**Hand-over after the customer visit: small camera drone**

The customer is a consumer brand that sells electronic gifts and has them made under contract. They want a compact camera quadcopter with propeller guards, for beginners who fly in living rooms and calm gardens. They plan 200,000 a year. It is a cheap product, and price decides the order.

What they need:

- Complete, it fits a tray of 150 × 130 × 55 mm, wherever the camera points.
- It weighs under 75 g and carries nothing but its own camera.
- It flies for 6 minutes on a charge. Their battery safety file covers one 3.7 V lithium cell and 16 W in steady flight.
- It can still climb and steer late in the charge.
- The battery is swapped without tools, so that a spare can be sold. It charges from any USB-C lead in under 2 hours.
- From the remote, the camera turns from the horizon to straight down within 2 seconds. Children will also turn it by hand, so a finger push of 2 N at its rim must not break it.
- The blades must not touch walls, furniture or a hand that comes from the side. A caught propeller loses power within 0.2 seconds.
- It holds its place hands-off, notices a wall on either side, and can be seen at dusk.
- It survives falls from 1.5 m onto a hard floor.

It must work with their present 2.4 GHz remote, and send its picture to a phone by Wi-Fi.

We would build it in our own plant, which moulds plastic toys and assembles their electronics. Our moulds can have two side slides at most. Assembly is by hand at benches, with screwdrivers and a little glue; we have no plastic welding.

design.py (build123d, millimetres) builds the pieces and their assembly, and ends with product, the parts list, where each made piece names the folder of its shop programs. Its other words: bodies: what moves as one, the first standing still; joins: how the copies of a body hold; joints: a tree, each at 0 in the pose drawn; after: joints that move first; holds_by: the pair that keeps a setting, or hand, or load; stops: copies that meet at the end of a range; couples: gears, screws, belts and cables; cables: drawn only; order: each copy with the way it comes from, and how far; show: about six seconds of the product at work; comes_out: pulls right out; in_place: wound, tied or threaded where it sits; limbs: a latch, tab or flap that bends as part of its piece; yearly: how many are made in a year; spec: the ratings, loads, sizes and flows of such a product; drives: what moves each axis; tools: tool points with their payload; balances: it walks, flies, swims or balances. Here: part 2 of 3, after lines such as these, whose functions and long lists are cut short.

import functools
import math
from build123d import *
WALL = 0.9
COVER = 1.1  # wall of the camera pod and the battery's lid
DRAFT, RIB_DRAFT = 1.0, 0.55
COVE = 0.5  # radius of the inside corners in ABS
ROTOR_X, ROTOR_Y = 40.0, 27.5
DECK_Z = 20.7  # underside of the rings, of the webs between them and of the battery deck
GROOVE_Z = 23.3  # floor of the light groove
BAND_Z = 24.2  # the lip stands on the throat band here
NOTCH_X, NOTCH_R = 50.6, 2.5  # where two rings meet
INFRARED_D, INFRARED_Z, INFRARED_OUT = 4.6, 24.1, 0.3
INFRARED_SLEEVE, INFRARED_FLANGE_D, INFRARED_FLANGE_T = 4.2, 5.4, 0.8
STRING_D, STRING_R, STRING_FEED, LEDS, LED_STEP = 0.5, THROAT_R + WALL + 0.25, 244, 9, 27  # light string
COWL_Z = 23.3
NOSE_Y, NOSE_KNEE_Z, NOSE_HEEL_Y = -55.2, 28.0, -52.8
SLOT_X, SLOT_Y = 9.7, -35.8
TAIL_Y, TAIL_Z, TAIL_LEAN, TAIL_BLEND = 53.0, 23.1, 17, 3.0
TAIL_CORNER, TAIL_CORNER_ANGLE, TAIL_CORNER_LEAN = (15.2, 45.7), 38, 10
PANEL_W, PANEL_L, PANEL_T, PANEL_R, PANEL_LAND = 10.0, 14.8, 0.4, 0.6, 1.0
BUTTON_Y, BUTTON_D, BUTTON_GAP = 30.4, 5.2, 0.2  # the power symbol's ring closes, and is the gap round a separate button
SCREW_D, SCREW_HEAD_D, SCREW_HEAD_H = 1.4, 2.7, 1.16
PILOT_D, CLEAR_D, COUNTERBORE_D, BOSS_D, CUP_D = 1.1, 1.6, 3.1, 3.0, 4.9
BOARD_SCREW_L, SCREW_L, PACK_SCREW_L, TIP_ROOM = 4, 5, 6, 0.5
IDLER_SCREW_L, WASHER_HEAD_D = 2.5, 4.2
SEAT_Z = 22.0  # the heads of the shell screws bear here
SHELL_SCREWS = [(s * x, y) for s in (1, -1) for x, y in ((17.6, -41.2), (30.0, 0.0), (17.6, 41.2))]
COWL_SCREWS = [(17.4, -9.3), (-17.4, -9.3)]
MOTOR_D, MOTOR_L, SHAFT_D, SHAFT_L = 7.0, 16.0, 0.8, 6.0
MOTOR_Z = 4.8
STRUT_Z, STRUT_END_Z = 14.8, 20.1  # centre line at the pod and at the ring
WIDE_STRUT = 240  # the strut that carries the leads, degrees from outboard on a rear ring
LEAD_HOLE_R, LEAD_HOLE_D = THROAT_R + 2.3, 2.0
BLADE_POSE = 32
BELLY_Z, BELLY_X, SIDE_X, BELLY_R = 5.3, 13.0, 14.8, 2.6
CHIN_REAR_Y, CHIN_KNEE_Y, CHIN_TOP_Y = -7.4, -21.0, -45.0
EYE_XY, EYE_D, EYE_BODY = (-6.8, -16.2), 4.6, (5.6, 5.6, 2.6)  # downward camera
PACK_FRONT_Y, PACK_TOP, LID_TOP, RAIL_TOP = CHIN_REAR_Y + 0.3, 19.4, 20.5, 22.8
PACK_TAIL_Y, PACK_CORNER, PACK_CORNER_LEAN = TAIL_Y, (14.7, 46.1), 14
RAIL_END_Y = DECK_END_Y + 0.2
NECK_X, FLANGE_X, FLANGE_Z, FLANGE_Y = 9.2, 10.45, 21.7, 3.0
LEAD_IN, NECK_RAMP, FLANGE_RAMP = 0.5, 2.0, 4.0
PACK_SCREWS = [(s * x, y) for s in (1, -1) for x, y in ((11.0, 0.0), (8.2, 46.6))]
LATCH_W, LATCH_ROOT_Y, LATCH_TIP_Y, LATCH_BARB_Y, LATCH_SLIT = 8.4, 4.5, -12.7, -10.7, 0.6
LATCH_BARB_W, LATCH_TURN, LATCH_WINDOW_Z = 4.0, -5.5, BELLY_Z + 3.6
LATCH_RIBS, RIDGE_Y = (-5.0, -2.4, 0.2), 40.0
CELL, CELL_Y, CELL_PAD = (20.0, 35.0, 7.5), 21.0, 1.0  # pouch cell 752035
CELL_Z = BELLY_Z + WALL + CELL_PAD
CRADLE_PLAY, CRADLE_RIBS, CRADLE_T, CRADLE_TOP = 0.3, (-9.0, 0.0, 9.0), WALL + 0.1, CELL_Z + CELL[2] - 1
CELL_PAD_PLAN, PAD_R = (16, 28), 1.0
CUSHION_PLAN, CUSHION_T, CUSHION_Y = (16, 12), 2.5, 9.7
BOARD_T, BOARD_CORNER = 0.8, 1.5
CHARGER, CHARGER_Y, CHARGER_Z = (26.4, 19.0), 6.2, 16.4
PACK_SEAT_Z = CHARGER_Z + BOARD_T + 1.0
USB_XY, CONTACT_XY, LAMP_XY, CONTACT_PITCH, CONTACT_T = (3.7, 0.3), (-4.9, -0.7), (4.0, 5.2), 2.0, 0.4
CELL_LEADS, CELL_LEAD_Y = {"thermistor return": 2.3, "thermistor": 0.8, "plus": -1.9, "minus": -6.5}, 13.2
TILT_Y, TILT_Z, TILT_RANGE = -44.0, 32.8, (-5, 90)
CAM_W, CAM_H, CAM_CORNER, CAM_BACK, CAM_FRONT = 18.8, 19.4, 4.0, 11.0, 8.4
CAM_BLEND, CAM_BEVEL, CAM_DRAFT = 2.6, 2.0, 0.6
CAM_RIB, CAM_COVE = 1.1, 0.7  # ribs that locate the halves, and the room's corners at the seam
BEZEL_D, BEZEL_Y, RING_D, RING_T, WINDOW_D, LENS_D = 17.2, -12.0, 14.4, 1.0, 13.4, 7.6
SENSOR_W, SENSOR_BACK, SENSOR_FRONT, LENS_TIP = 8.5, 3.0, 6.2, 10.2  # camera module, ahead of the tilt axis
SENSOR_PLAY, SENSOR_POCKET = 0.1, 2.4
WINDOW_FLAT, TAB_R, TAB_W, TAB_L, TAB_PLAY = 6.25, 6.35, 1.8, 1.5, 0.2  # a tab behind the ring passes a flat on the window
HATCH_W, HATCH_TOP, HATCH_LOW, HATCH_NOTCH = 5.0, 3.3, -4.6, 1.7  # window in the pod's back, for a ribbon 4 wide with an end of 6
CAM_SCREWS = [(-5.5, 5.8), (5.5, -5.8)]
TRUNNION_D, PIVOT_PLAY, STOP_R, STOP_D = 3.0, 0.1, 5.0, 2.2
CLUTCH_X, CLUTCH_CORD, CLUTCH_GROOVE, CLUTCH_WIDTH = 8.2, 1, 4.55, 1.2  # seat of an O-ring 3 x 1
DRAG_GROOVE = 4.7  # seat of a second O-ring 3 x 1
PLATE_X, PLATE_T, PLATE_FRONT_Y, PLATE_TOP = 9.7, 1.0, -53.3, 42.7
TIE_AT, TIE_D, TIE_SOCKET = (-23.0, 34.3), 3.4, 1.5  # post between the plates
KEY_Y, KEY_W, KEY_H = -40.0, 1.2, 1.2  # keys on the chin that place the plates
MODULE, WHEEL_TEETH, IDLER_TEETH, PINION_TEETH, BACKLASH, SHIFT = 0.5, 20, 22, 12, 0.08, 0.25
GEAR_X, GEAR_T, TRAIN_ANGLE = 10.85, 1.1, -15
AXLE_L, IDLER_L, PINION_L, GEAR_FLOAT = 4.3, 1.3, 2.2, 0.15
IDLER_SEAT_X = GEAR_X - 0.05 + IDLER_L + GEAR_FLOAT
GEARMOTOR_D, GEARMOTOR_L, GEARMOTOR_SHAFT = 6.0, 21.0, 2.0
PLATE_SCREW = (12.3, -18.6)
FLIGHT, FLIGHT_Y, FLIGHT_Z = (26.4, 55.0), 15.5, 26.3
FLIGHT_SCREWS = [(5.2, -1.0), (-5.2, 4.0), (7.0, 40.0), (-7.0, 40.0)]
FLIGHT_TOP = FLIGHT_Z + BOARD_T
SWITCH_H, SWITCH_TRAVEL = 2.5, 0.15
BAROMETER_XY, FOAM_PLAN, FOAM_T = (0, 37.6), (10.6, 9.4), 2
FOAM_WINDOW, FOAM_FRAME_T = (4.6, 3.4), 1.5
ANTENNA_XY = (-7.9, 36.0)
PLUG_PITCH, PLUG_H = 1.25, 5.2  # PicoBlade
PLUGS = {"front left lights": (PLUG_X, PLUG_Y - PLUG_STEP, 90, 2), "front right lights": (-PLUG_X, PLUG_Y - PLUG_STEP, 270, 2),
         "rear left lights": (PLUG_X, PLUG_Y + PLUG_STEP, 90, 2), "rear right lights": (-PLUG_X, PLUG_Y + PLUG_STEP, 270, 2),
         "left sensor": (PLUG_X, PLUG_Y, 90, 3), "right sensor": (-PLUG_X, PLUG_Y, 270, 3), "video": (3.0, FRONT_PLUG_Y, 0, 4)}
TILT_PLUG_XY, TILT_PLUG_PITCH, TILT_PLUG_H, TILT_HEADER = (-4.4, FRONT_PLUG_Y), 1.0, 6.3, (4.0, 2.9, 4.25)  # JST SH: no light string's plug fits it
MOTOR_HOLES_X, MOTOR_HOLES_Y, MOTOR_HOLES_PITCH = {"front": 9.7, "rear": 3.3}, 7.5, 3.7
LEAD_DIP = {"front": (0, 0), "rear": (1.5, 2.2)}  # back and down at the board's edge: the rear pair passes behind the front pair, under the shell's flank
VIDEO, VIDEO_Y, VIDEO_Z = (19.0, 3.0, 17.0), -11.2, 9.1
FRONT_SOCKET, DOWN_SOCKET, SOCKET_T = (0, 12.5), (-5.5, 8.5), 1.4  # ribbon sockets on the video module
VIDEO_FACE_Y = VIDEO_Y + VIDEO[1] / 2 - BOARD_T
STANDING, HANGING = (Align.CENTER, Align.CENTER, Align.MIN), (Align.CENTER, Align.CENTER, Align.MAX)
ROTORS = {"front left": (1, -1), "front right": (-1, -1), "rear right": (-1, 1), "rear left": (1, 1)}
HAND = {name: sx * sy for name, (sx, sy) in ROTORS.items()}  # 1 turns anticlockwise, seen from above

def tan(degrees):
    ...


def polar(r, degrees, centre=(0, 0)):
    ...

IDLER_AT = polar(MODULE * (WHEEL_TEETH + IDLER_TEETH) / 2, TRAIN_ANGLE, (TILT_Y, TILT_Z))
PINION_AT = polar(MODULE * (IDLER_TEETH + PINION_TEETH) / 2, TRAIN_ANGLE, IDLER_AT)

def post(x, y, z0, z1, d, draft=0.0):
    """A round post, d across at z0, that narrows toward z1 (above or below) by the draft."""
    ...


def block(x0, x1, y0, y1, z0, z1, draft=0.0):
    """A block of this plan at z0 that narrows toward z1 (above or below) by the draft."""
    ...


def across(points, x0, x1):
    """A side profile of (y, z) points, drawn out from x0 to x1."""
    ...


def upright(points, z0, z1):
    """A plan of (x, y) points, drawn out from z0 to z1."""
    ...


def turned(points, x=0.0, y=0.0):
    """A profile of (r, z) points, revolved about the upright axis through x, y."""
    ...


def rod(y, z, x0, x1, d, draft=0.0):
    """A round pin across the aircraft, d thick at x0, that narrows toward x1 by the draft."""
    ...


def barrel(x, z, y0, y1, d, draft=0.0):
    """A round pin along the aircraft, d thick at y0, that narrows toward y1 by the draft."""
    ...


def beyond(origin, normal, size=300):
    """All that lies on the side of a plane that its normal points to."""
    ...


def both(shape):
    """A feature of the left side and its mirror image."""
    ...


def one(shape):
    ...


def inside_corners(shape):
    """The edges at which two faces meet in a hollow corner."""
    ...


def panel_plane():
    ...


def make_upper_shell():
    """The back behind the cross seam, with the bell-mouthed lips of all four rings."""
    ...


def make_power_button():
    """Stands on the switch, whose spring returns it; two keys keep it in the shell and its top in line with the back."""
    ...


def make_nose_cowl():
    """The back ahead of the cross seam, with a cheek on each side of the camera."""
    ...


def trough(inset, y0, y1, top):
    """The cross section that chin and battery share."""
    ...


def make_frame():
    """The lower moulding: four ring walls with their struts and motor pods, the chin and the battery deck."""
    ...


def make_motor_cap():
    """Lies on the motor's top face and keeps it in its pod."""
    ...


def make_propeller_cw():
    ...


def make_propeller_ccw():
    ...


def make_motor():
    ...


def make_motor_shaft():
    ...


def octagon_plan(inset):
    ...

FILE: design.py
def octagon(inset, y0, y1):
    """The pod's body from the seam at y0 to y1, narrowing by its draft."""
    with BuildPart() as part:
        with BuildSketch(Plane((0, y0, 0), x_dir=(1, 0, 0), z_dir=(0, y1 - y0, 0))):
            add(octagon_plan(inset))
        extrude(amount=abs(y1 - y0), taper=CAM_DRAFT)
    return part.part


def lathe(points):
    """A profile of (r, y) points, revolved about the camera's line of sight."""
    return turned(points).rotate(Axis.X, -90)


def pod_front_body(inset):
    r, y = BEZEL_D / 2 - inset, -CAM_FRONT - 0.8 + 0.4 * inset
    front = BEZEL_Y + (1.6 + inset if inset else 0)
    return one(octagon(inset, inset, -14) & lathe([(0, 2), (14, 2), (14, y + 14 - r), (r, y), (r - 0.04, front), (0, front)]))


def pod_back_body(inset):
    with BuildPart() as part:
        add(octagon(inset, -inset, CAM_BACK - inset))
        chamfer(part.edges().group_by(Axis.Y)[-1], CAM_BEVEL - 0.59 * inset)
    return part.part


def pod_back_room():
    """The room between the two screw cups, the clutch's pad and two ribs; its corners are rounded"""
    with BuildPart() as bevelled:
        add(pod_back_body(COVER))
        rings = bevelled.edges().group_by(Axis.Y)
        fillet(rings[-3] + rings[-1], 2 * COVE)
    with BuildPart() as room:
        with BuildSketch(Plane.XZ.offset(COVER)) as plan:
            add(octagon_plan(COVER))
            with Locations(*CAM_SCREWS):
                Circle(CUP_D / 2 + 0.05, mode=Mode.SUBTRACT)
            with Locations((CLUTCH_X - 1.3, 3.2)):
                RectangleRounded(5, 10, COVE, align=(Align.MIN, Align.MAX), mode=Mode.SUBTRACT)
            with GridLocations(0, CAM_H - 2 * COVER, 1, 2):
                RectangleRounded(CAM_RIB, 2 * CAM_RIB, COVE / 2, mode=Mode.SUBTRACT)
            offset(amount=-CAM_COVE)
            offset(amount=CAM_COVE)
        extrude(amount=-CAM_BACK, taper=CAM_DRAFT)
        fillet(room.edges().group_by(Axis.Y)[-1], COVE)
        add(bevelled.part, mode=Mode.INTERSECT)
    return room.part


def corner_boss(x, z):
    """A screw boss of the front half, drawn out into its corner."""
    with BuildPart() as boss:
        with BuildSketch(Plane.XZ.offset(10)):
            SlotCenterPoint((1.3 * x, 1.3 * z), (x, z), BOSS_D + 0.2)
        extrude(amount=-10, taper=0.6)
    return boss.part


def clutch_pad():
    """The front half's left wall is thick round the wheel's axle."""
    return Plane.XZ.location * block(CLUTCH_X - 1.4, CAM_W, -3.3, 3.3, 10, 0, RIB_DRAFT)


def clutch_seat():
    """The axle's bore and the groove of its O-ring, half in each cup."""
    return [rod(0, 0, CLUTCH_X - 2, 11, TRUNNION_D + 0.2), rod(0, 0, CLUTCH_X - CLUTCH_WIDTH / 2, CLUTCH_X + CLUTCH_WIDTH / 2, CLUTCH_GROOVE)]


def trunnion_notches():
    return [*clutch_seat(), rod(0, 0, -7, -11, TRUNNION_D + 0.2), rod(0, STOP_R, -7, -11, STOP_D + 0.2)]


def sensor_pocket():
    """A square collar clocks the camera module, and a rib under each of its corners seats it"""
    half, floor, mouth = (SENSOR_W + SENSOR_PLAY) / 2, -BEZEL_Y - 2.5, SENSOR_FRONT - SENSOR_POCKET
    with BuildPart() as pocket:
        add(block(-half - COVER, half + COVER, -half - COVER, half + COVER, floor, mouth, RIB_DRAFT))
        inside = half - (floor - SENSOR_FRONT) * tan(RIB_DRAFT)
        add(block(-inside, inside, -inside, inside, floor, mouth, -RIB_DRAFT), mode=Mode.SUBTRACT)
        chamfer(pocket.faces().sort_by(Axis.Z)[0].inner_wires()[0].edges(), 0.3)
        rib = block(LENS_D / 2 + 0.4, half * math.sqrt(2) + 0.3, -COVER / 2, COVER / 2, floor, SENSOR_FRONT, RIB_DRAFT)
        add([rib.rotate(Axis.Z, 45 + 90 * k) for k in range(4)])
    return pocket.part


def tab_hole():
    """The bezel ring's tab passes here, behind the ring"""
    w = TAB_W / 2 + TAB_PLAY
    return one(barrel(0, 0, BEZEL_Y, -CAM_FRONT, RING_D + 0.1) & block(-w, w, BEZEL_Y, 0, RING_T - RING_D / 2, -RING_D))


def make_camera_front():
    """An octagonal cup that runs out into the round bezel."""
    face = BEZEL_Y + 0.4
    with BuildPart() as front:
        add(pod_front_body(0))
        add(pod_front_body(COVER), mode=Mode.SUBTRACT)
        # Steps for the bezel ring, the window and the lens
        r = BEZEL_D / 2 - 0.7
        add(lathe([(0, BEZEL_Y - 1), (r, BEZEL_Y - 1), (r, face), (RING_D / 2 + 0.05, face), (RING_D / 2 + 0.05, face + 0.8), (WINDOW_D / 2 + 0.1, face + 0.8), (WINDOW_D / 2 + 0.1, face + 1.3),
                   (LENS_D / 2 + 0.05, face + 1.3), (LENS_D / 2 + 0.05, face + 2.1), (LENS_D / 2 + 0.35, face + 2.4), (0, face + 2.4)]), mode=Mode.SUBTRACT)
        add(block(-3, 3, face + 0.8, face + 1.4, -WINDOW_FLAT - 0.1, -WINDOW_D / 2 - 0.3))  # a flat clocks the window
        add(tab_hole(), mode=Mode.SUBTRACT)
        add(Plane.XZ.location * sensor_pocket())
        add([one(corner_boss(x, z) & pod_front_body(COVER / 2)) for x, z in CAM_SCREWS])
        add(one(clutch_pad() & pod_front_body(COVER / 2)))
        add([barrel(x, z, 0.1, COVER - SCREW_L - TIP_ROOM, PILOT_D + 0.04, RIB_DRAFT) for x, z in CAM_SCREWS], mode=Mode.SUBTRACT)
        add(trunnion_notches(), mode=Mode.SUBTRACT)
    return front.part


def make_camera_back():
    """An octagonal cup that carries the right trunnion and the stop pin."""
    x, end = CAM_W / 2, PLATE_X + PLATE_T + 0.1
    with BuildPart() as back:
        add(pod_back_body(0))
        add(pod_back_room(), mode=Mode.SUBTRACT)
        add([barrel(x, z, CAM_BACK + 0.1, COVER, COUNTERBORE_D + 0.1, RIB_DRAFT) for x, z in CAM_SCREWS] + [barrel(x, z, -1, 2, CLEAR_D) for x, z in CAM_SCREWS], mode=Mode.SUBTRACT)
        # The two ribs run on past the seam and locate the front half
        with BuildSketch(Plane.XZ):
            with GridLocations(0, CAM_H - 2 * COVER - CAM_RIB - 0.06, 1, 2):
                RectangleRounded(CAM_RIB, CAM_RIB - 0.06, COVE / 2)
        extrude(amount=1.2, taper=2 * DRAFT)
        # A trunnion and a stop pin on the right, the clutch's seat on the left, and a thrust collar on each side
        add([rod(0, 0, COVER - x - 0.05, -end - CLUTCH_WIDTH, TRUNNION_D), rod(0, STOP_R, COVER - x - 0.05, -end, STOP_D)])
        chamfer([e for group in back.edges().filter_by(GeomType.CIRCLE).group_by(Axis.X)[:2] for e in group], 0.3)
        add(both(one(rod(0, 0, x - 0.3, PLATE_X - 0.1, DRAG_GROOVE + 1.8) & block(0, 20, 0, 5, -5, 5))))
        add(clutch_seat(), mode=Mode.SUBTRACT)
        # The ribbon leaves by a window; its wider, stiff end passes where the window is notched
        with BuildSketch(Plane.XZ.offset(-CAM_BACK)) as hatch:
            with Locations((-HATCH_W / 2, HATCH_TOP)):
                Rectangle(HATCH_W, HATCH_TOP - HATCH_LOW, align=(Align.MIN, Align.MAX))
                Rectangle(HATCH_W + HATCH_NOTCH, HATCH_NOTCH, align=(Align.MIN, Align.MAX))
            fillet(hatch.vertices(), 0.4)
        extrude(amount=COVER, mode=Mode.SUBTRACT)
    return back.part


def make_bezel_ring():
    with BuildPart() as ring:
        with BuildSketch():
            Circle(RING_D / 2)
            Circle(RING_D / 2 - RING_T, mode=Mode.SUBTRACT)
        extrude(amount=RING_T)
        chamfer(ring.edges().group_by(Axis.Z)[-1], 0.15)
        # A tab reaches through the pod's front and carries the gate, whose stub stands free inside
        with BuildSketch():
            Circle(RING_D / 2)
            with Locations((0, -TAB_R)):
                Rectangle(TAB_W, RING_T, align=(Align.CENTER, Align.MAX), mode=Mode.INTERSECT)
        extrude(amount=-TAB_L, taper=DRAFT)
    return ring.part


def make_lens_window():
    with BuildPart() as window:
        with BuildSketch():
            Circle(WINDOW_D / 2)
            split(bisect_by=Plane.XZ.offset(WINDOW_FLAT), keep=Keep.BOTTOM)  # under the ring
        extrude(amount=0.5)
    return window.part


def make_front_camera():
    with BuildPart() as camera:
        with BuildSketch(Plane.XY.offset(SENSOR_BACK)):
            Rectangle(SENSOR_W, SENSOR_W)
        extrude(amount=SENSOR_FRONT - SENSOR_BACK)
        with BuildSketch(Plane.XZ):
            r = LENS_D / 2
            Polygon((0, SENSOR_FRONT), (r, SENSOR_FRONT), (r, LENS_TIP), (r - 0.4, LENS_TIP), (r - 0.6, LENS_TIP - 0.6), (r - 0.6, LENS_TIP - 1.2), (0, LENS_TIP - 1.2), align=None)
        revolve(axis=Axis.Z)
    return camera.part


def make_front_lens():
    r = LENS_D / 2 - 0.6
    with BuildPart() as lens:
        with BuildSketch(Plane.XZ):
            with BuildLine():
                Polyline((0, LENS_TIP), (0, LENS_TIP - 1.2), (r, LENS_TIP - 1.2), (r, LENS_TIP - 0.7))
                TangentArc((0, LENS_TIP), (r, LENS_TIP - 0.7), tangent=(1, 0))
            make_face()
        revolve(axis=Axis.Z)
    return lens.part


# ---------------------------------------------------------------- Tilt drive


def tilt_plate(side):
    """A side plate that lines the cowl's cheek, stands on the chin over a key and has a slotted foot outboard."""
    (screw_x, y), x, w = PLATE_SCREW, side * PLATE_X, KEY_W / 2 + 0.05
    with BuildPart() as plate:
        with BuildSketch(Plane.YZ.offset(x)) as outline:
            Polygon((PLATE_FRONT_Y, NOSE_KNEE_Z), (TILT_Y - 1, COWL_Z), (y + 2.4, COWL_Z), (y + 2.4, COWL_Z + 3), (SLOT_Y + 1, PLATE_TOP), (PLATE_FRONT_Y, PLATE_TOP), align=None)
            fillet(outline.vertices().group_by(Axis.Y)[-1].sort_by(Axis.X)[0], 8.5)
            with Locations(TIE_AT):
                Circle(TIE_D / 2 + COVER)
        extrude(amount=side * PLATE_T)
        notch = [(w + 0.4, COWL_Z), (w, COWL_Z + 0.4), (w, COWL_Z + KEY_H + 0.1)]
        add(across([(KEY_Y + s * v, z) for s in (1, -1) for v, z in notch[::s]], -15, 15), mode=Mode.SUBTRACT)
        add(block(x, side * (screw_x + 1.3), y - 2.4, y + 2.4, COWL_Z, COWL_Z + PLATE_T))
        add([post(side * screw_x, y, 20, 30, CLEAR_D), block(side * screw_x, side * 20, y - CLEAR_D / 2, y + CLEAR_D / 2, 20, 30)], mode=Mode.SUBTRACT)
    return plate.part


def make_gear_plate():
    """The left plate, with the motor's sleeve, the idler's pin and the post that the right plate is screwed to."""
    out = PLATE_X + PLATE_T
    with BuildPart() as plate:
        add(tilt_plate(1))
        add(rod(TILT_Y, TILT_Z, 0, 15, TRUNNION_D + 0.05 + PIVOT_PLAY), mode=Mode.SUBTRACT)
        add(rod(*TIE_AT, PLATE_X, -PLATE_X, TIE_D, RIB_DRAFT))
        chamfer(plate.edges().filter_by(GeomType.CIRCLE).sort_by(Axis.X)[0], 0.3)
        add(rod(*TIE_AT, -PLATE_X, SCREW_L + TIP_ROOM - out, PILOT_D + 0.04, RIB_DRAFT), mode=Mode.SUBTRACT)
        add(rod(*PINION_AT, PLATE_X, PLATE_X - 6, GEARMOTOR_D + 2.2, RIB_DRAFT))
        add([rod(*PINION_AT, PLATE_X, PLATE_X - 3.1, GEARMOTOR_D + 0.1), rod(*PINION_AT, PLATE_X - 6.1, PLATE_X - 3, GEARMOTOR_D + 0.3, 1.5), rod(*PINION_AT, 0, 15, GEARMOTOR_SHAFT + 0.3)], mode=Mode.SUBTRACT)
        add([rod(*IDLER_AT, out, GEAR_X - 0.05, TRUNNION_D + 1.6), rod(*IDLER_AT, out, IDLER_SEAT_X, TRUNNION_D)])
        add(rod(*IDLER_AT, 0, 15, PILOT_D), mode=Mode.SUBTRACT)
    return plate.part


def drag_seat():
    """The drag ring's pocket, which the pod's thrust collar closes, and the trunnion's bearing behind it."""
    r, bore, x = DRAG_GROOVE / 2, (TRUNNION_D + PIVOT_PLAY) / 2, -PLATE_X - CLUTCH_WIDTH
    return on_axle(0, (TILT_Y, TILT_Z)) * turned([(0, -PLATE_X), (r + 0.2, -PLATE_X), (r, -PLATE_X - 0.25), (r, x), (bore, x), (bore, x - PLATE_T), (0, x - PLATE_T)])


def make_stop_plate():
    """The right plate, which steadies the motor's tail and holds the drag ring."""
    with BuildPart() as plate:
        add(tilt_plate(-1))
        add(rod(TILT_Y, TILT_Z, -PLATE_X, -PLATE_X - CLUTCH_WIDTH - PLATE_T, DRAG_GROOVE + 2 * WALL))
        add(drag_seat(), mode=Mode.SUBTRACT)
        # A socket takes the end of the left plate's post
        end = TIE_D - 4 * PLATE_X * tan(RIB_DRAFT)
        add(rod(*TIE_AT, -PLATE_X, TIE_SOCKET - PLATE_X, end + 2 * COVER, DRAFT))
        add([rod(*TIE_AT, -PLATE_X, 0, end + PIVOT_PLAY, -RIB_DRAFT), rod(*TIE_AT, 0, -15, CLEAR_D)], mode=Mode.SUBTRACT)
        add(rod(*PINION_AT, 0, -15, GEARMOTOR_D + 0.2), mode=Mode.SUBTRACT)
        # The pod's pin runs in this slot, whose ends stop the tilt
        with BuildSketch(Plane.YZ):
            SlotArc(Edge.make_three_point_arc(*(polar(STOP_R, 90 + a, (TILT_Y, TILT_Z)) for a in (TILT_RANGE[0] + 0.8, 40, TILT_RANGE[1] - 0.8))), STOP_D + 0.3)
        extrude(amount=-15, mode=Mode.SUBTRACT)
    return plate.part


def gear(teeth, shift, phase, face):
    """An involute spur gear of 20 degrees, with a tooth at the angle phase."""
    pitch = MODULE * teeth / 2
    base, tip, root = pitch * math.cos(math.radians(20)), pitch + MODULE * (1 + shift), pitch - MODULE * (1.25 - shift)

    def involute(r):
        a = math.acos(min(base / r, 1))
        return math.tan(a) - a

    def half(r):
        return math.degrees((MODULE * (math.pi / 2 + 2 * shift * tan(20)) - BACKLASH / 2) / (2 * pitch) + involute(pitch) - involute(r))

    radii = [root, (max(base, root) + pitch) / 2, (pitch + tip) / 2 - 0.1, tip]
    with BuildPart() as wheel:
        with BuildSketch():
            with BuildLine():
                for k in range(teeth):
                    at = phase + 360 * k / teeth
                    Spline([polar(r, at - half(r)) for r in radii])
                    Line(polar(tip, at - half(tip)), polar(tip, at + half(tip)))
                    Spline([polar(r, at + half(r)) for r in radii[::-1]])
                    Line(polar(root, at + half(root)), polar(root, at + 360 / teeth - half(root)))
            make_face()
        extrude(amount=face)
    return wheel.part


def make_tilt_wheel():
    """Its axle is the pod's left trunnion, and turns the pod through an O-ring that slips at about 8 mN m."""
    with BuildPart() as wheel:
        add(gear(WHEEL_TEETH, SHIFT, TRAIN_ANGLE, GEAR_T))
        add(post(0, 0, 0, -AXLE_L, TRUNNION_D + 0.05, RIB_DRAFT))
        chamfer(wheel.edges().sort_by(Axis.Z)[0], 0.3)
        add(post(0, 0, GEAR_T, -2.5, 1.2, DRAFT), mode=Mode.SUBTRACT)
    return wheel.part


def make_tilt_idler():
    """Runs on its pin between a collar and the washer head of a screw."""
    with BuildPart() as idler:
        add(gear(IDLER_TEETH, -SHIFT, TRAIN_ANGLE + 180 / IDLER_TEETH, GEAR_T))
        Cylinder(TRUNNION_D / 2 + WALL, IDLER_L, align=STANDING)
        Hole((TRUNNION_D + PIVOT_PLAY) / 2)
    return idler.part


def make_tilt_pinion():
    with BuildPart() as pinion:
        add(gear(PINION_TEETH, SHIFT, TRAIN_ANGLE, GEAR_T))
        Cylinder(GEARMOTOR_SHAFT / 2 + 1.1, PINION_L, align=STANDING)
        with BuildSketch():
            Circle(GEARMOTOR_SHAFT / 2 - 0.025)
            split(bisect_by=Plane.XZ.offset(0.02 - GEARMOTOR_SHAFT / 4))
        extrude(amount=PINION_L, mode=Mode.SUBTRACT)
    return pinion.part


def make_o_ring():
    # Drawn round, before its groove squeezes it
    with BuildPart() as ring:
        Torus((TRUNNION_D + CLUTCH_CORD) / 2, CLUTCH_CORD / 2)
    return ring.part


def make_tilt_motor():
    with BuildPart() as motor:
        Cylinder(GEARMOTOR_D / 2, GEARMOTOR_L, align=HANGING)
        chamfer(motor.edges().filter_by(GeomType.CIRCLE), 0.25)
        Hole(GEARMOTOR_SHAFT / 2 + 0.03, 3)
    return motor.part


def make_tilt_motor_shaft():
    out = GEAR_X + PINION_L - PLATE_X
    with BuildPart() as shaft:
        with Locations((0, 0, out)):
            Cylinder(GEARMOTOR_SHAFT / 2, out + 2.97, align=HANGING)
        chamfer(shaft.edges().sort_by(Axis.Z)[-1], 0.2)
        with Locations((0, GEARMOTOR_SHAFT * 3 / 4, out)):
            Box(GEARMOTOR_SHAFT, GEARMOTOR_SHAFT, PINION_L, align=HANGING, mode=Mode.SUBTRACT)
    return shaft.part


def make_screw(length):
    r, head = SCREW_D / 2, SCREW_HEAD_D / 2
    with BuildPart() as screw:
        with BuildSketch(Plane.XZ):
            Polygon((0, -length), (0.15, -length), (r, 1.12 - length), (r, 0), (head, 0), (head, 0.67), (0.95, SCREW_HEAD_H), (0, SCREW_HEAD_H), align=None)
        revolve(axis=Axis.Z)
        with BuildSketch(Plane.XY.offset(0.5)):
            Rectangle(SCREW_D, 0.3)
            Rectangle(0.3, SCREW_D)
        extrude(amount=SCREW_HEAD_H, mode=Mode.SUBTRACT)
    return screw.part


def make_idler_screw():
    r, rim, head = SCREW_D / 2, WASHER_HEAD_D / 2, SCREW_HEAD_D / 2
    with BuildPart() as screw:
        with BuildSketch(Plane.XZ):
            Polygon((0, -IDLER_SCREW_L), (r - 0.2, -IDLER_SCREW_L), (r, 0.3 - IDLER_SCREW_L), (r, 0), (rim, 0), (rim, 0.3), (head, 0.3), (head, 0.7), (0.95, 1.0), (0, 1.0), align=None)
        revolve(axis=Axis.Z)
        with BuildSketch(Plane.XY.offset(0.4)):
            Rectangle(SCREW_D, 0.3)
            Rectangle(0.3, SCREW_D)
        extrude(amount=1, mode=Mode.SUBTRACT)
    return screw.part


# ---------------------------------------------------------------- Battery cassette


@functools.cache
def pack(inset):
    """The cassette's case, which is the rear belly, or the room inside it."""
    back, corner = Vector(0, 1, -tan(TAIL_LEAN)).normalized(), Vector(*polar(1, TAIL_CORNER_ANGLE), -tan(PACK_CORNER_LEAN)).normalized()
    with BuildPart() as part:
        add(trough(inset, -10, 60, PACK_TOP + inset))
        add([beyond(Vector(0, PACK_TAIL_Y, PACK_TOP) - back * inset, back), *both(beyond(Vector(*PACK_CORNER, PACK_TOP) - corner * inset, corner))], mode=Mode.SUBTRACT)
        fillet([e for e in part.edges() if e.center().Z < PACK_TOP - 1 and e.center().Y > -9], BELLY_R - inset)
        add(beyond((0, PACK_FRONT_Y + inset, PACK_TOP), (0, -1, -tan(0.6))), mode=Mode.SUBTRACT)
    return part.part


def latch_window():
    return block(-LATCH_W / 2 - LATCH_SLIT, LATCH_W / 2 + LATCH_SLIT, -20, PACK_FRONT_Y + WALL + 0.3, BELLY_Z + 1.95, BELLY_Z + 3.1)


def cradle():
    """Flat walls take the cell's ends in a crash and ribs its sides; the front ones leave the latch free, and the leads pass over the rear one"""
    x, y0, y1 = CELL[0] / 2 + CRADLE_PLAY, CELL_Y - CELL[1] / 2 - CRADLE_PLAY, CELL_Y + CELL[1] / 2 + CRADLE_PLAY
    floor, top, t = BELLY_Z + 0.5, CRADLE_TOP, CRADLE_T
    side = [block(LATCH_W / 2 + LATCH_SLIT + 0.6, 16, y0 - t, y0, floor, top, RIB_DRAFT), *(block(x, 16, CELL_Y + y - t / 2, CELL_Y + y + t / 2, floor, top - 2, RIB_DRAFT) for y in CRADLE_RIBS)]
    walls = [block(-16, 16, y1, y1 + t, floor, CELL_Z + 2.8, RIB_DRAFT), *(wall for left in side for wall in both(left))]
    return [one(wall & pack(0.4)) for wall in walls]

def make_battery_case():
    """The rear belly, with four screw bosses, the cell's cradle and the thumb latch."""
    z, w = BELLY_Z, LATCH_W / 2
    with BuildPart() as case:
        add(pack(0))
        add(pack(WALL), mode=Mode.SUBTRACT)
        add(cradle())
        # The front wall and the cradle are coved into the floor and the flanks, and a web ties each front boss to the cradle
        fillet(inside_corners(case.part), COVE)
        (x, y), t = PACK_SCREWS[0], CRADLE_T
        add(both(block(x - t / 2, x + t / 2, y + 1, CELL_Y - CELL[1] / 2 - CRADLE_PLAY - 0.3, z + 0.5, CRADLE_TOP - 0.5, RIB_DRAFT)))
        for (x, y), top in zip(PACK_SCREWS, 2 * (CHARGER_Z, CHARGER_Z + BOARD_T)):
            add(one(post(x, y, z, top, BOSS_D + 0.2, RIB_DRAFT) & pack(0.4)))
            add(post(x, y, top + 0.1, PACK_SEAT_Z - PACK_SCREW_L - TIP_ROOM, PILOT_D + 0.04, RIB_DRAFT), mode=Mode.SUBTRACT)
        # The thumb pad is a sunk tongue of the floor; its barb drops into the chin, and the window's top stops it just past its release
        y, root, tip = PACK_FRONT_Y, LATCH_ROOT_Y, LATCH_TIP_Y
        add(both(block(w, w + LATCH_SLIT, -20, root, z - 1, z + 2.0)), mode=Mode.SUBTRACT)
        add([latch_window(), across([(-20, z - 1), (root + 2, z - 1), (root, z + 0.4), (y + 0.5, z + 0.4), (y + 0.5, z + 1.05), (-20, z + 1.05)], -w, w)], mode=Mode.SUBTRACT)
        add(block(-w - 2 * LATCH_SLIT, w + 2 * LATCH_SLIT, y - 1, root + 1.2, z, z + 0.4, 50), mode=Mode.SUBTRACT)  # bevelled surround
        add(across([(tip, z + 1.45), (tip + 0.5, z + 1.05), (y + 0.5, z + 1.05), (y + 0.5, z + 0.6), (root + 2.4, z + 0.6), (root + 0.8, z + 1.5), (y + 1.9, z + 1.5), (y + 1.3, z + 1.95), (tip, z + 1.95)], -w, w))
        add(across([(tip + 0.4, z + 1.15), (LATCH_BARB_Y - 0.3, z), (LATCH_BARB_Y, z), (LATCH_BARB_Y, z + 1.15)], -LATCH_BARB_W / 2, LATCH_BARB_W / 2))
        add([block(-w + 0.6, w - 0.6, v - 0.55, v + 0.55, z + 0.5, z - 0.1, 8) for v in LATCH_RIBS])
        add(block(-8, 8, RIDGE_Y - 0.7, RIDGE_Y + 0.7, z + 0.1, z - 1.0, 10))  # finger ridge
    return case.part


def lid_plan(z):
    return pack(0).faces().sort_by(Axis.Z)[-1].moved(Location((0, 0, z - PACK_TOP)))


def rail_groove():
    """The room under the left flange, which opens toward the nose."""
    return across([(FLANGE_Y, LID_TOP), (RAIL_END_Y, LID_TOP), (RAIL_END_Y, FLANGE_Z), (FLANGE_Y + FLANGE_RAMP, FLANGE_Z), (FLANGE_Y, FLANGE_Z + LEAD_IN)], NECK_X, 40)


def make_battery_lid():
    """A plate with the T-rail that slides into the frame's tunnel."""
    y0, y1, roof = PACK_FRONT_Y, RAIL_END_Y, RAIL_TOP - COVER - 0.2
    with BuildPart() as lid:
        extrude(lid_plan(PACK_TOP), amount=RAIL_TOP - PACK_TOP, taper=DRAFT)
        # The rail's nose is tapered at its sides and on top
        add(both(upright([(NECK_X - LEAD_IN, y0), (NECK_X, y0 + NECK_RAMP), (NECK_X, y1), (20, y1), (20, y0)], LID_TOP, 25)), mode=Mode.SUBTRACT)
        add(across([(y0, RAIL_TOP - LEAD_IN - 0.2), (y0 + NECK_RAMP, RAIL_TOP), (y0, RAIL_TOP)], -20, 20), mode=Mode.SUBTRACT)
        # The flanges ride on the frame's tabs, and are ramped at the side and below
        flange = upright([(NECK_X - 0.2, FLANGE_Y), (NECK_X, FLANGE_Y), (FLANGE_X, FLANGE_Y + NECK_RAMP), (FLANGE_X, y1 + 0.2), (NECK_X - 0.2, y1 + 0.2)], FLANGE_Z, RAIL_TOP)
        add(both(one(flange.cut(rail_groove()))))
        add(upright([(s * x, y) for s, row in ((1, 1), (-1, -1)) for x, y in [(NECK_X - COVER - LEAD_IN, y0 + COVER + 0.1), (NECK_X - COVER, y0 + COVER + NECK_RAMP), (NECK_X - COVER, y1 + COVER), (13.3, y1 + COVER), (13.3, 45.8), (9.0, PACK_TAIL_Y - COVER - 0.1)][::row]], PACK_TOP - 1, roof), mode=Mode.SUBTRACT)
        for (x, y), top in zip(PACK_SCREWS, 2 * (PACK_TOP + 0.3, roof + 0.3)):
            add(post(x, y, top, CHARGER_Z + BOARD_T, CUP_D + 0.2, DRAFT))
            add([post(x, y, RAIL_TOP + 0.1, PACK_SEAT_Z, COUNTERBORE_D + 0.05, DRAFT), post(x, y, 10, 25, CLEAR_D)], mode=Mode.SUBTRACT)
        # Openings for the USB-C socket, the contacts and the charge lamp, and the label's recess
        with BuildSketch(Plane.XY.offset(PACK_TOP)):
            with Locations(USB_XY):
                RectangleRounded(9.3, 3.6, 1.4)
            with Locations(LAMP_XY):
                Circle(0.65)
            with Locations((CONTACT_XY[0], CONTACT_XY[1] + 2.7)):
                Rectangle(6.5, 10, align=(Align.CENTER, Align.MAX))
        extrude(amount=5, mode=Mode.SUBTRACT)
        with BuildSketch(Plane.XY.offset(RAIL_TOP)):
            with Locations((0, 25)):
                RectangleRounded(14.6, 25, 0.8)
            with Locations((0, 10), (0, 40.5)):
                Circle(0.7)
        extrude(amount=-0.2, mode=Mode.SUBTRACT)
    return lid.part


def make_cell():
    with BuildPart() as cell:
        Box(*CELL, align=STANDING)
        fillet(cell.edges().filter_by(Axis.Y), 1.5)
    return cell.part


def pad(w, length, t):
    with BuildPart() as part:
        with BuildSketch():
            RectangleRounded(w, length, PAD_R)
        extrude(amount=t)
    return part.part


def make_cell_pad():
    return pad(*CELL_PAD_PLAN, CELL_PAD)


def make_cell_cushion():
    """Squeezed to 1.7 under the charge board: it holds the cell down and leaves it room to swell. No lead goes through the board over the cell."""
    return pad(*CUSHION_PLAN, CUSHION_T)  # drawn at its free thickness


def make_barometer_frame():
    """Stuck to the board round the barometer, which breathes through its open cells."""
    with BuildPart() as frame:
        add(pad(*FOAM_PLAN, FOAM_FRAME_T))
        with BuildSketch():
            RectangleRounded(*FOAM_WINDOW, PAD_R / 2)
        extrude(amount=FOAM_FRAME_T, mode=Mode.SUBTRACT)
    return frame.part


def make_barometer_foam():
    """Lies on the frame, 0.5 clear of the barometer's port, and keeps draught and light off it."""
    return pad(*FOAM_PLAN, FOAM_T)


def make_icon_panel():
    with BuildPart() as panel:
        with BuildSketch():
            RectangleRounded(PANEL_W, PANEL_L, PANEL_R)
        extrude(amount=PANEL_T)
    return panel.part


# ---------------------------------------------------------------- Boards and bought electrics


def board(size, y, holes):
    with BuildPart() as part:
        with BuildSketch():
            with Locations((0, y)):
                RectangleRounded(*size, BOARD_CORNER)
            with Locations(*holes):
                Circle(CLEAR_D / 2, mode=Mode.SUBTRACT)
        extrude(amount=BOARD_T)
    return part.part


def make_flight_board():
    return board(FLIGHT, FLIGHT_Y, FLIGHT_SCREWS)


def make_charge_board():
    return board(CHARGER, CHARGER_Y, PACK_SCREWS[::2])


def make_usb_socket():
    """USB Type-C, upright: mouth 8.34 x 2.56."""
    with BuildPart() as socket:
        with BuildSketch():
            RectangleRounded(8.94, 3.16, 1.3)
        extrude(amount=5.5)
        with BuildSketch(Plane.XY.offset(1)):
            RectangleRounded(8.34, 2.56, 1.0)
            Rectangle(6.69, 0.7, mode=Mode.SUBTRACT)
        extrude(amount=5, mode=Mode.SUBTRACT)
    return socket.part


def make_contact_socket():
    """Its three slots are open toward the nose, so the blades slide in with the cassette."""
    with BuildPart() as socket:
        Box(6.4, 5.0, 5.3, align=STANDING)
        with Locations((0, -0.8, 2.4)), GridLocations(CONTACT_PITCH, 0, 3, 1):
            Box(CONTACT_T, 5.0, 3.0, align=STANDING, mode=Mode.SUBTRACT)
    return socket.part


def make_contact_blades():
    with BuildPart() as blades:
        Box(6.6, 3.4, 3.3, align=HANGING)
        with GridLocations(CONTACT_PITCH, 0, 3, 1):
            Box(CONTACT_T, 2.8, 6.3, align=HANGING)
    return blades.part


def plug_room(poles):
    """A 1.25 mm wire-to-board plug, with the rib that keys it."""
    x = PLUG_PITCH * (poles - 1) / 2 + 0.95
    return block(-x, x, -1.1, 1.1, 1.2, PLUG_H).fuse(block(-0.4, 0.4, 1.1, 1.6, 2.2, PLUG_H))


def make_header(poles):
    with BuildPart() as header:
        Box(PLUG_PITCH * (poles - 1) + 3.0, 3.2, PLUG_H - 1, align=STANDING)
        add(plug_room(poles), mode=Mode.SUBTRACT)
    return header.part


def make_plug(poles):
    with BuildPart() as plug:
        add(plug_room(poles))
        with Locations((0, 0, PLUG_H)):
            Box(PLUG_PITCH * (poles - 1) + 2.8, 2.2, 0.6, align=HANGING)
    return plug.part


def tilt_plug_room():
    """A 1.0 mm JST SH plug, with a keying rib on each end."""
    return block(-1.5, 1.5, -1.1, 1.1, TILT_PLUG_H - 5, TILT_PLUG_H).fuse(block(-2, 2, -1.1, -0.5, 2.8, TILT_PLUG_H))


def make_tilt_header():
    with BuildPart() as header:
        Box(*TILT_HEADER, align=STANDING)
        add(tilt_plug_room(), mode=Mode.SUBTRACT)
    return header.part


def make_tilt_plug():
    with BuildPart() as plug:
        add(tilt_plug_room())
        with Locations((0, 0, TILT_PLUG_H)):
            Box(TILT_HEADER[0], 2.8, 1.0, align=HANGING)
    return plug.part


def make_power_switch():
    with BuildPart() as switch:
        Box(4.2, 3.2, 1.4, align=STANDING)
        add(post(0, 0, 0.6, 1.4, 2.26), mode=Mode.SUBTRACT)
    return switch.part


def make_switch_plunger():
    with BuildPart() as plunger:
        with Locations((0, 0, SWITCH_H)):
            Cylinder(1.1, SWITCH_H - 0.6 - SWITCH_TRAVEL, align=HANGING)
    return plunger.part


def make_video_module():
    """An upright board with a shielded radio, a memory chip and two ribbon sockets."""
    w, t, h = VIDEO
    face = Plane.XZ.offset(BOARD_T - t / 2)
    with BuildPart() as module:
        with BuildSketch(face):
            Rectangle(w, h, align=(Align.CENTER, Align.MIN))
        extrude(amount=-BOARD_T)
        with BuildSketch(face):
            with Locations((3, 6)):
                Rectangle(8, 8)
            with Locations((-5, 3)):
                Rectangle(4.5, 4)
        extrude(amount=1.0)
        with BuildSketch(face):
            with Locations(FRONT_SOCKET):
                Rectangle(8, 3)
            with Locations(DOWN_SOCKET):
                Rectangle(5, 3)
        extrude(amount=SOCKET_T)
    return module.part


def make_down_camera():
    with BuildPart() as camera:
        with Locations((0, 0, WALL)):
            Cylinder(EYE_D / 2, 2.0, align=HANGING)
            fillet(camera.edges().sort_by(Axis.Z)[0], 1.0)
            Box(*EYE_BODY, align=STANDING)
    return camera.part


def make_infrared_sensor():
    """Sender and receiver look out side by side through one dark dome; a flat on the flange clocks it."""
    with BuildPart() as sensor:
        with Locations((0, 0, INFRARED_OUT)):
            Cylinder(INFRARED_D / 2, INFRARED_SLEEVE + INFRARED_OUT, align=HANGING)
        fillet(sensor.edges().sort_by(Axis.Z)[-1], INFRARED_D / 2 - 0.2)
        with BuildSketch(Plane.XY.offset(-INFRARED_SLEEVE)):
            Circle(INFRARED_FLANGE_D / 2)
            with Locations((INFRARED_D / 2 + 0.05, 0)):
                Rectangle(1, INFRARED_FLANGE_D, align=(Align.MIN, Align.CENTER), mode=Mode.SUBTRACT)
        extrude(amount=-INFRARED_FLANGE_T)
    return sensor.part


def make_light_string():
    """One turn of twin enamelled wire with nine LEDs, wound round a ring's throat band; they shine through the lip."""
    with BuildPart() as string:
        with BuildSketch(Plane.XZ):
            with Locations((STRING_R, STRING_D / 2)):
                Circle(STRING_D / 2)
        revolve(axis=Axis.Z)
        with PolarLocations(STRING_R + 0.08, LEDS, -LED_STEP * (LEDS // 2), LED_STEP * LEDS), Locations((0, 0, 0.05)):
            Box(0.55, 1.0, 0.75, align=STANDING)
    return string.part


# ---------------------------------------------------------------- Assembly

HUBS = {name: (sx * ROTOR_X, sy * ROTOR_Y) for name, (sx, sy) in ROTORS.items()}
SCREW_UP = Rot(180, 0, 0)


def outboard(name, z=0.0):
    return Pos(*HUBS[name], z) * Rot(0, 0, 0 if HUBS[name][0] > 0 else 180)


def on_axle(x, at):
    """A gear's place: its z lies across the aircraft, its x along it."""
    return Plane((x, *at), x_dir=(0, 1, 0), z_dir=(1, 0, 0)).location


def on_board(name):
    x, y, turn, poles = PLUGS[name]
    return Pos(x, y, FLIGHT_TOP) * Rot(0, 0, turn)


def plugs_of(poles):
    return [name for name, row in PLUGS.items() if row[3] == poles]


if __name__ == "__main__":
    pod = Pos(0, TILT_Y, TILT_Z)
    cap, motor, shaft, cw, ccw = make_motor_cap(), make_motor(), make_motor_shaft(), make_propeller_cw(), make_propeller_ccw()
    board_screw, screw, pack_screw, string, sensor, o_ring = *map(make_screw, (BOARD_SCREW_L, SCREW_L, PACK_SCREW_L)), make_light_string(), make_infrared_sensor(), make_o_ring()
    headers, plugs = ({poles: make(poles) for poles in (2, 3, 4)} for make in (make_header, make_plug))
    assembly = Compound(children=[
        Location() * make_frame(),  # Frame-1
        Location() * make_upper_shell(),  # Upper shell-1
        Location() * make_power_button(),  # Power button-1
        Location() * make_nose_cowl(),  # Nose cowl-1
        panel_plane().location * Pos(0, 0, -PANEL_T) * make_icon_panel(),  # Icon panel-1
        *[outboard(name, MOTOR_Z) * motor for name in ROTORS if HAND[name] < 0],  # Rotor motor CW
        *[outboard(name, MOTOR_Z) * motor for name in ROTORS if HAND[name] > 0],  # Rotor motor CCW
        *[outboard(name, MOTOR_Z) * shaft for name in ROTORS if HAND[name] < 0],  # Rotor motor shaft CW
        *[outboard(name, MOTOR_Z) * shaft for name in ROTORS if HAND[name] > 0],  # Rotor motor shaft CCW
        *[outboard(name) * cap for name in ROTORS],  # Motor cap
        *[Pos(*HUBS[name]) * Rot(0, 0, BLADE_POSE) * cw for name in ROTORS if HAND[name] < 0],  # Propeller CW
        *[Pos(*HUBS[name]) * Rot(0, 0, BLADE_POSE) * ccw for name in ROTORS if HAND[name] > 0],  # Propeller CCW
        *[outboard(name, GROOVE_Z) * string for name in ROTORS],  # Light string
        *[Rot(0, 0, turn) * Pos(NOTCH_X, 0, INFRARED_Z) * Rot(0, 90, 0) * sensor for turn in (0, 180)],  # Infrared sensor
        pod * make_camera_front(),  # Camera pod front-1
        pod * make_camera_back(),  # Camera pod back-1
        pod * Rot(90, 0, 0) * make_front_camera(),  # Front camera-1
        pod * Rot(90, 0, 0) * make_front_lens(),  # Front camera lens-1
        pod * Pos(0, BEZEL_Y + 1.7, 0) * Rot(90, 0, 0) * make_lens_window(),  # Lens window-1
        pod * Pos(0, BEZEL_Y + 1.2, 0) * Rot(90, 0, 0) * make_bezel_ring(),  # Bezel ring-1
        *[pod * Pos(x, COVER, z) * Rot(-90, 0, 0) * screw for x, z in CAM_SCREWS],  # Screw
        on_axle(CLUTCH_X, (TILT_Y, TILT_Z)) * o_ring,  # Clutch ring-1
        on_axle(-PLATE_X - CLUTCH_WIDTH / 2, (TILT_Y, TILT_Z)) * o_ring,  # Drag ring-1
        Location() * make_gear_plate(),  # Gear plate-1
        Location() * make_stop_plate(),  # Stop plate-1
        on_axle(GEAR_X, (TILT_Y, TILT_Z)) * make_tilt_wheel(),  # Tilt wheel-1
        on_axle(GEAR_X, IDLER_AT) * make_tilt_idler(),  # Tilt idler-1
        on_axle(IDLER_SEAT_X, IDLER_AT) * make_idler_screw(),  # Idler screw-1
        on_axle(GEAR_X, PINION_AT) * make_tilt_pinion(),  # Tilt pinion-1
        on_axle(PLATE_X, PINION_AT) * make_tilt_motor(),  # Tilt gear motor-1
        on_axle(PLATE_X, PINION_AT) * make_tilt_motor_shaft(),  # Tilt motor shaft-1
        *[Pos(s * PLATE_SCREW[0], PLATE_SCREW[1], COWL_Z + PLATE_T) * screw for s in (1, -1)],  # Screw
        Pos(0, 0, FLIGHT_Z) * make_flight_board(),  # Flight board-1
        *[Pos(x, y, FLIGHT_TOP) * board_screw for x, y in FLIGHT_SCREWS],  # Board screw
        Pos(0, BUTTON_Y, FLIGHT_TOP) * make_power_switch(),  # Power switch-1
        Pos(0, BUTTON_Y, FLIGHT_TOP) * make_switch_plunger(),  # Power switch plunger-1
        Pos(*BAROMETER_XY, FLIGHT_TOP) * make_barometer_frame(),  # Barometer frame-1
        Pos(*BAROMETER_XY, FLIGHT_TOP + FOAM_FRAME_T) * make_barometer_foam(),  # Barometer foam-1
        Pos(*CONTACT_XY, FLIGHT_Z) * make_contact_blades(),  # Battery blades-1
        *[on_board(name) * headers[2] for name in plugs_of(2)],  # Header 2 poles
        *[on_board(name) * headers[3] for name in plugs_of(3)],  # Header 3 poles
        *[on_board(name) * headers[4] for name in plugs_of(4)],  # Header 4 poles
        *[on_board(name) * plugs[2] for name in plugs_of(2)],  # Plug 2 poles
        *[on_board(name) * plugs[3] for name in plugs_of(3)],  # Plug 3 poles
        *[on_board(name) * plugs[4] for name in plugs_of(4)],  # Plug 4 poles
        Pos(*TILT_PLUG_XY, FLIGHT_TOP) * make_tilt_header(),  # Tilt header-1
        Pos(*TILT_PLUG_XY, FLIGHT_TOP) * make_tilt_plug(),  # Tilt plug-1
        Pos(0, VIDEO_Y, VIDEO_Z) * make_video_module(),  # Video module-1
        Pos(*EYE_XY, BELLY_Z) * make_down_camera(),  # Down camera-1
        *[Pos(x, y, SEAT_Z) * SCREW_UP * screw for x, y in SHELL_SCREWS + COWL_SCREWS],  # Screw
        on_axle(-PLATE_X - PLATE_T, TIE_AT) * SCREW_UP * screw,  # Screw-13
        Location() * make_battery_case(),  # Battery case-1
        Location() * make_battery_lid(),  # Battery lid-1
        Pos(0, CELL_Y + 1.5, BELLY_Z + WALL) * make_cell_pad(),  # Cell pad-1
        Pos(0, CELL_Y, CELL_Z) * make_cell(),  # Battery cell-1
        Pos(0, CUSHION_Y, CELL_Z + CELL[2]) * make_cell_cushion(),  # Cell cushion-1
        Pos(0, 0, CHARGER_Z) * make_charge_board(),  # Charge board-1
        Pos(*USB_XY, CHARGER_Z + BOARD_T) * make_usb_socket(),  # USB-C socket-1
        Pos(*CONTACT_XY, CHARGER_Z + BOARD_T) * make_contact_socket(),  # Battery socket-1
        *[Pos(x, y, PACK_SEAT_Z) * pack_screw for x, y in PACK_SCREWS],  # Battery screw
    ])


# ---------------------------------------------------------------- Leads


def lead(d, colour, corners, body="airframe", moving=0):
    """A lead that runs straight between its corners and bends round each; the first "moving" corners ride on the camera."""
    points, radius = [Vector(*corner) for corner in corners], max(3.4 * d, 1.0)
    ways = [(b - a).normalized() for a, b in zip(points, points[1:])]
    stations = [(0, points[0], ways[0])]
    for k, (corner, u, v) in enumerate(zip(points[1:], ways, ways[1:]), 1):
        half = u.get_angle(v) / 2
        rise = radius * (1 / math.cos(math.radians(half)) - 1)
        middle = [(k, corner + (v - u).normalized() * rise, (u + v).normalized())] if half > 25 else []
        stations += [(k, corner - u * radius * tan(half), u), *middle, (k, corner + v * radius * tan(half), v)]
    stations.append((len(ways), points[-1], ways[-1]))
    return {"d": d, "finish": f"{colour} plastic", "through": [["camera" if k < moving else body, [round(c, 2) for c in at], [round(c, 3) for c in way]] for k, at, way in stations]}


def pole(name, k):
    """Where lead k leaves a plug."""
    x, y, turn, poles = PLUGS[name]
    return (*polar(PLUG_PITCH * (k - (poles - 1) / 2), turn, (x, y)), FLIGHT_TOP + PLUG_H)


def into_web(name, k):
    """From a side plug, over the board's edge and into the web."""
    x, y, z = pole(name, k)
    s = math.copysign(1, x)
    return [(x, y, z), (x + 0.8 * s, y, z + 2.4), (x + 7.4 * s, 0.7 * y, z - 4.2)]


def motor_lead(name, k):
    """Lead 0 is plus: from its hole in the board into the web, down through its floor, along the groove under the wide strut and down the pod's slot."""
    (sx, sy), x = ROTORS[name], MOTOR_HOLES_X[name.split()[0]] + (k - 0.5) * MOTOR_HOLES_PITCH
    rise = 2.4 + 0.26 * (FLIGHT[0] / 2 - 1 - x)  # the inboard leads arch over the others
    back, down = LEAD_DIP[name.split()[0]]
    start = [(x, MOTOR_HOLES_Y, FLIGHT_TOP), (x, MOTOR_HOLES_Y, FLIGHT_TOP + rise), (FLIGHT[0] / 2 + 1.8, MOTOR_HOLES_Y + back, FLIGHT_TOP + rise - down), (19.5, sy * (4.5 + 0.7 * k), BAND_Z + 1.5)]
    way = [(LEAD_HOLE_R + 0.1, BAND_Z + 0.3), (LEAD_HOLE_R + 0.1, DECK_Z - 0.6), (MOTOR_D / 2 + 0.75, STRUT_Z - 0.7), (MOTOR_D / 2 + 0.75, MOTOR_Z - 0.95), (1.1, MOTOR_Z - 0.95), (0.2, MOTOR_Z)]
    places = [(*polar(0.64 * (k - 0.5), WIDE_STRUT - 90, polar(r, WIDE_STRUT, (ROTOR_X, ROTOR_Y))), z) for r, z in way]
    return lead(0.6, (("red", "blue"), ("white", "black"))[HAND[name] > 0][k], [(sx * x, y, z) for x, y, z in start] + [(sx * x, sy * y, z) for x, y, z in places])


def string_lead(name, k):
    (sx, sy), z = ROTORS[name], GROOVE_Z + 0.25 + 0.5 * k
    end = polar(STRING_R + 0.3, STRING_FEED, (ROTOR_X, ROTOR_Y))
    x, y = polar(4.5, STRING_FEED - 90, end)
    return lead(0.5, ("red", "black")[k], into_web(f"{name} lights", k) + [(sx * (x - 3), sy * (y - 4), z), (sx * x, sy * y, z), (sx * end[0], sy * end[1], z)])


def sensor_lead(side, s, k):
    """Round the front of the web's screw boss."""
    y, z, back = s * 0.9 * (k - 1), INFRARED_Z + 0.6 * k, NOTCH_X - INFRARED_SLEEVE - INFRARED_FLANGE_T
    return lead(0.5, ("red", "black", "yellow")[k], into_web(f"{side} sensor", k) + [(s * SHELL_SCREWS[1][0], -2.6, z), (s * ROTOR_X, y, INFRARED_Z), (s * back, y, INFRARED_Z)])


def tilt_lead(k):
    (x, y), z, tail, (v, w) = TILT_PLUG_XY, FLIGHT_TOP + TILT_PLUG_H, PLATE_X - GEARMOTOR_L, PINION_AT
    x, w = x + TILT_PLUG_PITCH * (k - 0.5), w + 1 - 2 * k
    return lead(0.4, ("red", "black")[k], [(x, y, z), (x, y, z + 1.8), (x, y - 5, z + 1.8), (tail - 1.5, v + 7, w + 1), (tail - 1.5, v, w), (tail, v, w)])


def video_lead(k):
    (x, y, z), land = pole("video", k), VIDEO_Z + VIDEO[2] - 1.6
    return lead(0.4, ("yellow", "green", "black", "red")[k], [(x, y, z), (x, y, z + 1.8), (x, VIDEO_FACE_Y - 2.2, z + 1.8), (x, VIDEO_FACE_Y - 2.2, land), (x, VIDEO_FACE_Y, land)])


def cell_lead(name, d, colour):
    """Soldered flat on a pad on top of the charge board."""
    x, y, z, top = CELL_LEADS[name], CELL_Y + CELL[1] / 2, CELL_Z + CELL[2] / 2, CHARGER_Z + BOARD_T
    return lead(d, colour, [(x, y, z), (x, y + 3.8, z), (x, y + 3.8, top + 1.5), (x, CELL_LEAD_Y, top + d / 2)], "battery")


RIBBON_Z, SOCKET_Y = TILT_Z + HATCH_LOW + 0.5, VIDEO_FACE_Y - SOCKET_T
CABLES = [
    *[make(name, k) for make in (motor_lead, string_lead) for name in ROTORS for k in (0, 1)],
    *[sensor_lead(side, s, k) for side, s in (("left", 1), ("right", -1)) for k in range(3)],
    *[tilt_lead(k) for k in range(2)],
    *[video_lead(k) for k in range(4)],
    # Ribbons of the two cameras; the front one has a slack loop behind the pod
    lead(0.2, "black", [(0, TILT_Y - SENSOR_BACK, TILT_Z), (0, TILT_Y + 1, TILT_Z), (0, TILT_Y + 6, RIBBON_Z), (0, TILT_Y + CAM_BACK + 1.2, RIBBON_Z), (0, -28, 42), (0, -20.5, 40), (0, -16.5, VIDEO_Z + FRONT_SOCKET[1]), (0, SOCKET_Y, VIDEO_Z + FRONT_SOCKET[1])], moving=4),
    lead(0.2, "black", [(*EYE_XY, BELLY_Z + WALL + EYE_BODY[2]), (*EYE_XY, VIDEO_Z + DOWN_SOCKET[1]), (EYE_XY[0], SOCKET_Y, VIDEO_Z + DOWN_SOCKET[1])]),
    # Quarter-wave antennas of the radio and of the video module
    lead(0.5, "black", [(*ANTENNA_XY, FLIGHT_TOP), (*ANTENNA_XY, FLIGHT_TOP + 4), (ANTENNA_XY[0], ANTENNA_XY[1] - 27, FLIGHT_TOP + 11)]),
    lead(0.5, "black", [(7.8, VIDEO_FACE_Y, VIDEO_Z + 12), (7.8, VIDEO_Y - 4, VIDEO_Z + 12), (3, VIDEO_Y - 4.5, BELLY_Z + WALL + 0.3), (3, CHIN_KNEE_Y + 1.5, BELLY_Z + WALL + 0.3), (3, CHIN_KNEE_Y - 6, BELLY_Z + 6)]),
    cell_lead("plus", 1.0, "red"),
    cell_lead("minus", 1.0, "black"),
    cell_lead("thermistor", 0.5, "white"),
    cell_lead("thermistor return", 0.5, "white"),
]


def copies(piece, first, last):
    return [f"{piece}-{k}" for k in range(first, last + 1)]


def made(folder, material, finish):
    return {"folder": folder, "material": material, "finish": finish}


def bought(name, material, finish, grams):
    return {"bought": name, "material": material, "finish": finish, "grams": grams}


GREY, BLACK = "#9a9c9e plastic", "#232426 plastic"
ROTOR_MOTOR = "coreless DC motor 716, 7 x 16 mm, flight winding, 3.7 V 1.5 A, 43000 rpm under load, shaft 0.8, 28 AWG leads"
MOTOR_HANDS = {"CW": "clockwise with red on plus and blue on minus", "CCW": "anticlockwise with white on plus and black on minus"}
TILT_MOTOR = "coreless planetary gear motor 6 x 21 mm, 3 V 0.1 A, 700:1, 40 rpm, 8 mN m"
CAMERA = "camera module 8.5 x 8.5, 2.8 V, with lens and ribbon"
SWITCH = "tactile switch PTS810, 4.2 x 3.2 x 2.5, 4 N, with its return spring"
PROPELLERS, MOTORS, SHAFTS = ({name: f"{piece} {'CCW' if HAND[name] > 0 else 'CW'}-{k // 2 + 1}" for k, name in enumerate(ROTORS)} for piece in ("Propeller", "Rotor motor", "Rotor motor shaft"))
PLUG_COPIES = {name: (f"Header {row[3]} poles-{plugs_of(row[3]).index(name) + 1}", f"Plug {row[3]} poles-{plugs_of(row[3]).index(name) + 1}") for name, row in PLUGS.items()}
PLUG_COPIES["tilt"] = ("Tilt header-1", "Tilt plug-1")
UP, DOWN, LEFT, RIGHT, AHEAD, BEHIND = [0, 0, 1], [0, 0, -1], [1, 0, 0], [-1, 0, 0], [0, -1, 0], [0, 1, 0]

product = {
    "name": "GT3 mini camera quadcopter drone with propeller guards (toy)",
    "yearly": 200000,
    "pieces": {
        "Frame": made("frame", "PP", GREY),
        "Upper shell": made("upper_shell", "PP", GREY),
        "Nose cowl": made("nose_cowl", "PP", GREY),
        "Power button": made("power_button", "ABS", GREY),
        "Icon panel": made("icon_panel", "PET", "black plastic"),
        "Motor cap": made("motor_cap", "PP", GREY),
        "Propeller CW": made("propeller_cw", "PP", BLACK),
        "Propeller CCW": made("propeller_ccw", "PP", BLACK),
        "Camera pod front": made("camera_front", "ABS", BLACK),
        "Camera pod back": made("camera_back", "ABS", BLACK),
        "Lens window": made("lens_window", "PC", "clear"),
        "Bezel ring": made("bezel_ring", "ABS", "chrome"),
        "Gear plate": made("gear_plate", "ABS", GREY),
        "Stop plate": made("stop_plate", "ABS", GREY),
        "Tilt wheel": made("tilt_wheel", "acetal (POM)", "white plastic"),
        "Tilt idler": made("tilt_idler", "PA6", "white plastic"),
        "Tilt pinion": made("tilt_pinion", "acetal (POM)", "white plastic"),
        "Battery case": made("battery_case", "ABS", GREY),
        "Battery lid": made("battery_lid", "ABS", GREY),
        "Cell pad": made("cell_pad", "foam", "black foam"),
        "Cell cushion": made("cell_cushion", "foam", "black foam"),
        "Barometer frame": made("barometer_frame", "foam", "black foam"),
        "Barometer foam": made("barometer_foam", "foam", "black foam"),
        "Flight board": made("flight_board", "FR4", "green"),
        "Charge board": made("charge_board", "FR4", "green"),
        **{f"Rotor motor {hand}": bought(f"{ROTOR_MOTOR}, {way}", "steel", "nickel", 2.6) for hand, way in MOTOR_HANDS.items()},
        **{f"Rotor motor shaft {hand}": bought(f"{ROTOR_MOTOR}, {way}", "steel", "steel", 0.09) for hand, way in MOTOR_HANDS.items()},
        "Tilt gear motor": bought(TILT_MOTOR, "steel", "black plastic", 1.2),
        "Tilt motor shaft": bought(TILT_MOTOR, "plastic", "black plastic", 0.05),
        "Front camera": bought(CAMERA, "plastic", "black plastic", 0.4),
        "Front camera lens": bought(CAMERA, "plastic", "clear", 0.03),
        "Down camera": bought("optical flow camera module 5.6 x 5.6, 2.8 V, with lens and ribbon", "plastic", "black plastic", 0.2),
        "Video module": bought("Wi-Fi video module for two cameras, 3.7 V 0.8 W, with wire antenna", "FR4", "#1d3f66 plastic", 1.2),
        "Light string": bought("LED string, 9 blue 0402 LEDs with resistors on enamelled wire, 3.7 V 20 mA, with two 32 AWG leads", "copper", "#4a7dff plastic", 0.1),
        "Infrared sensor": bought("reflective infrared sensor 4.6 mm, 940 nm 50 mA diode and phototransistor with a light barrier, daylight filter and three 32 AWG leads", "plastic", "black plastic", 0.15),
        "Battery cell": bought("lithium polymer pouch cell 752035, 3.7 V 0.45 Ah 25C, with 10k NTC thermistor on two leads", "aluminium", "aluminium", 11),
        "Power switch": bought(SWITCH, "plastic", "black plastic", 0.03),
        "Power switch plunger": bought(SWITCH, "plastic", "black plastic", 0.01),
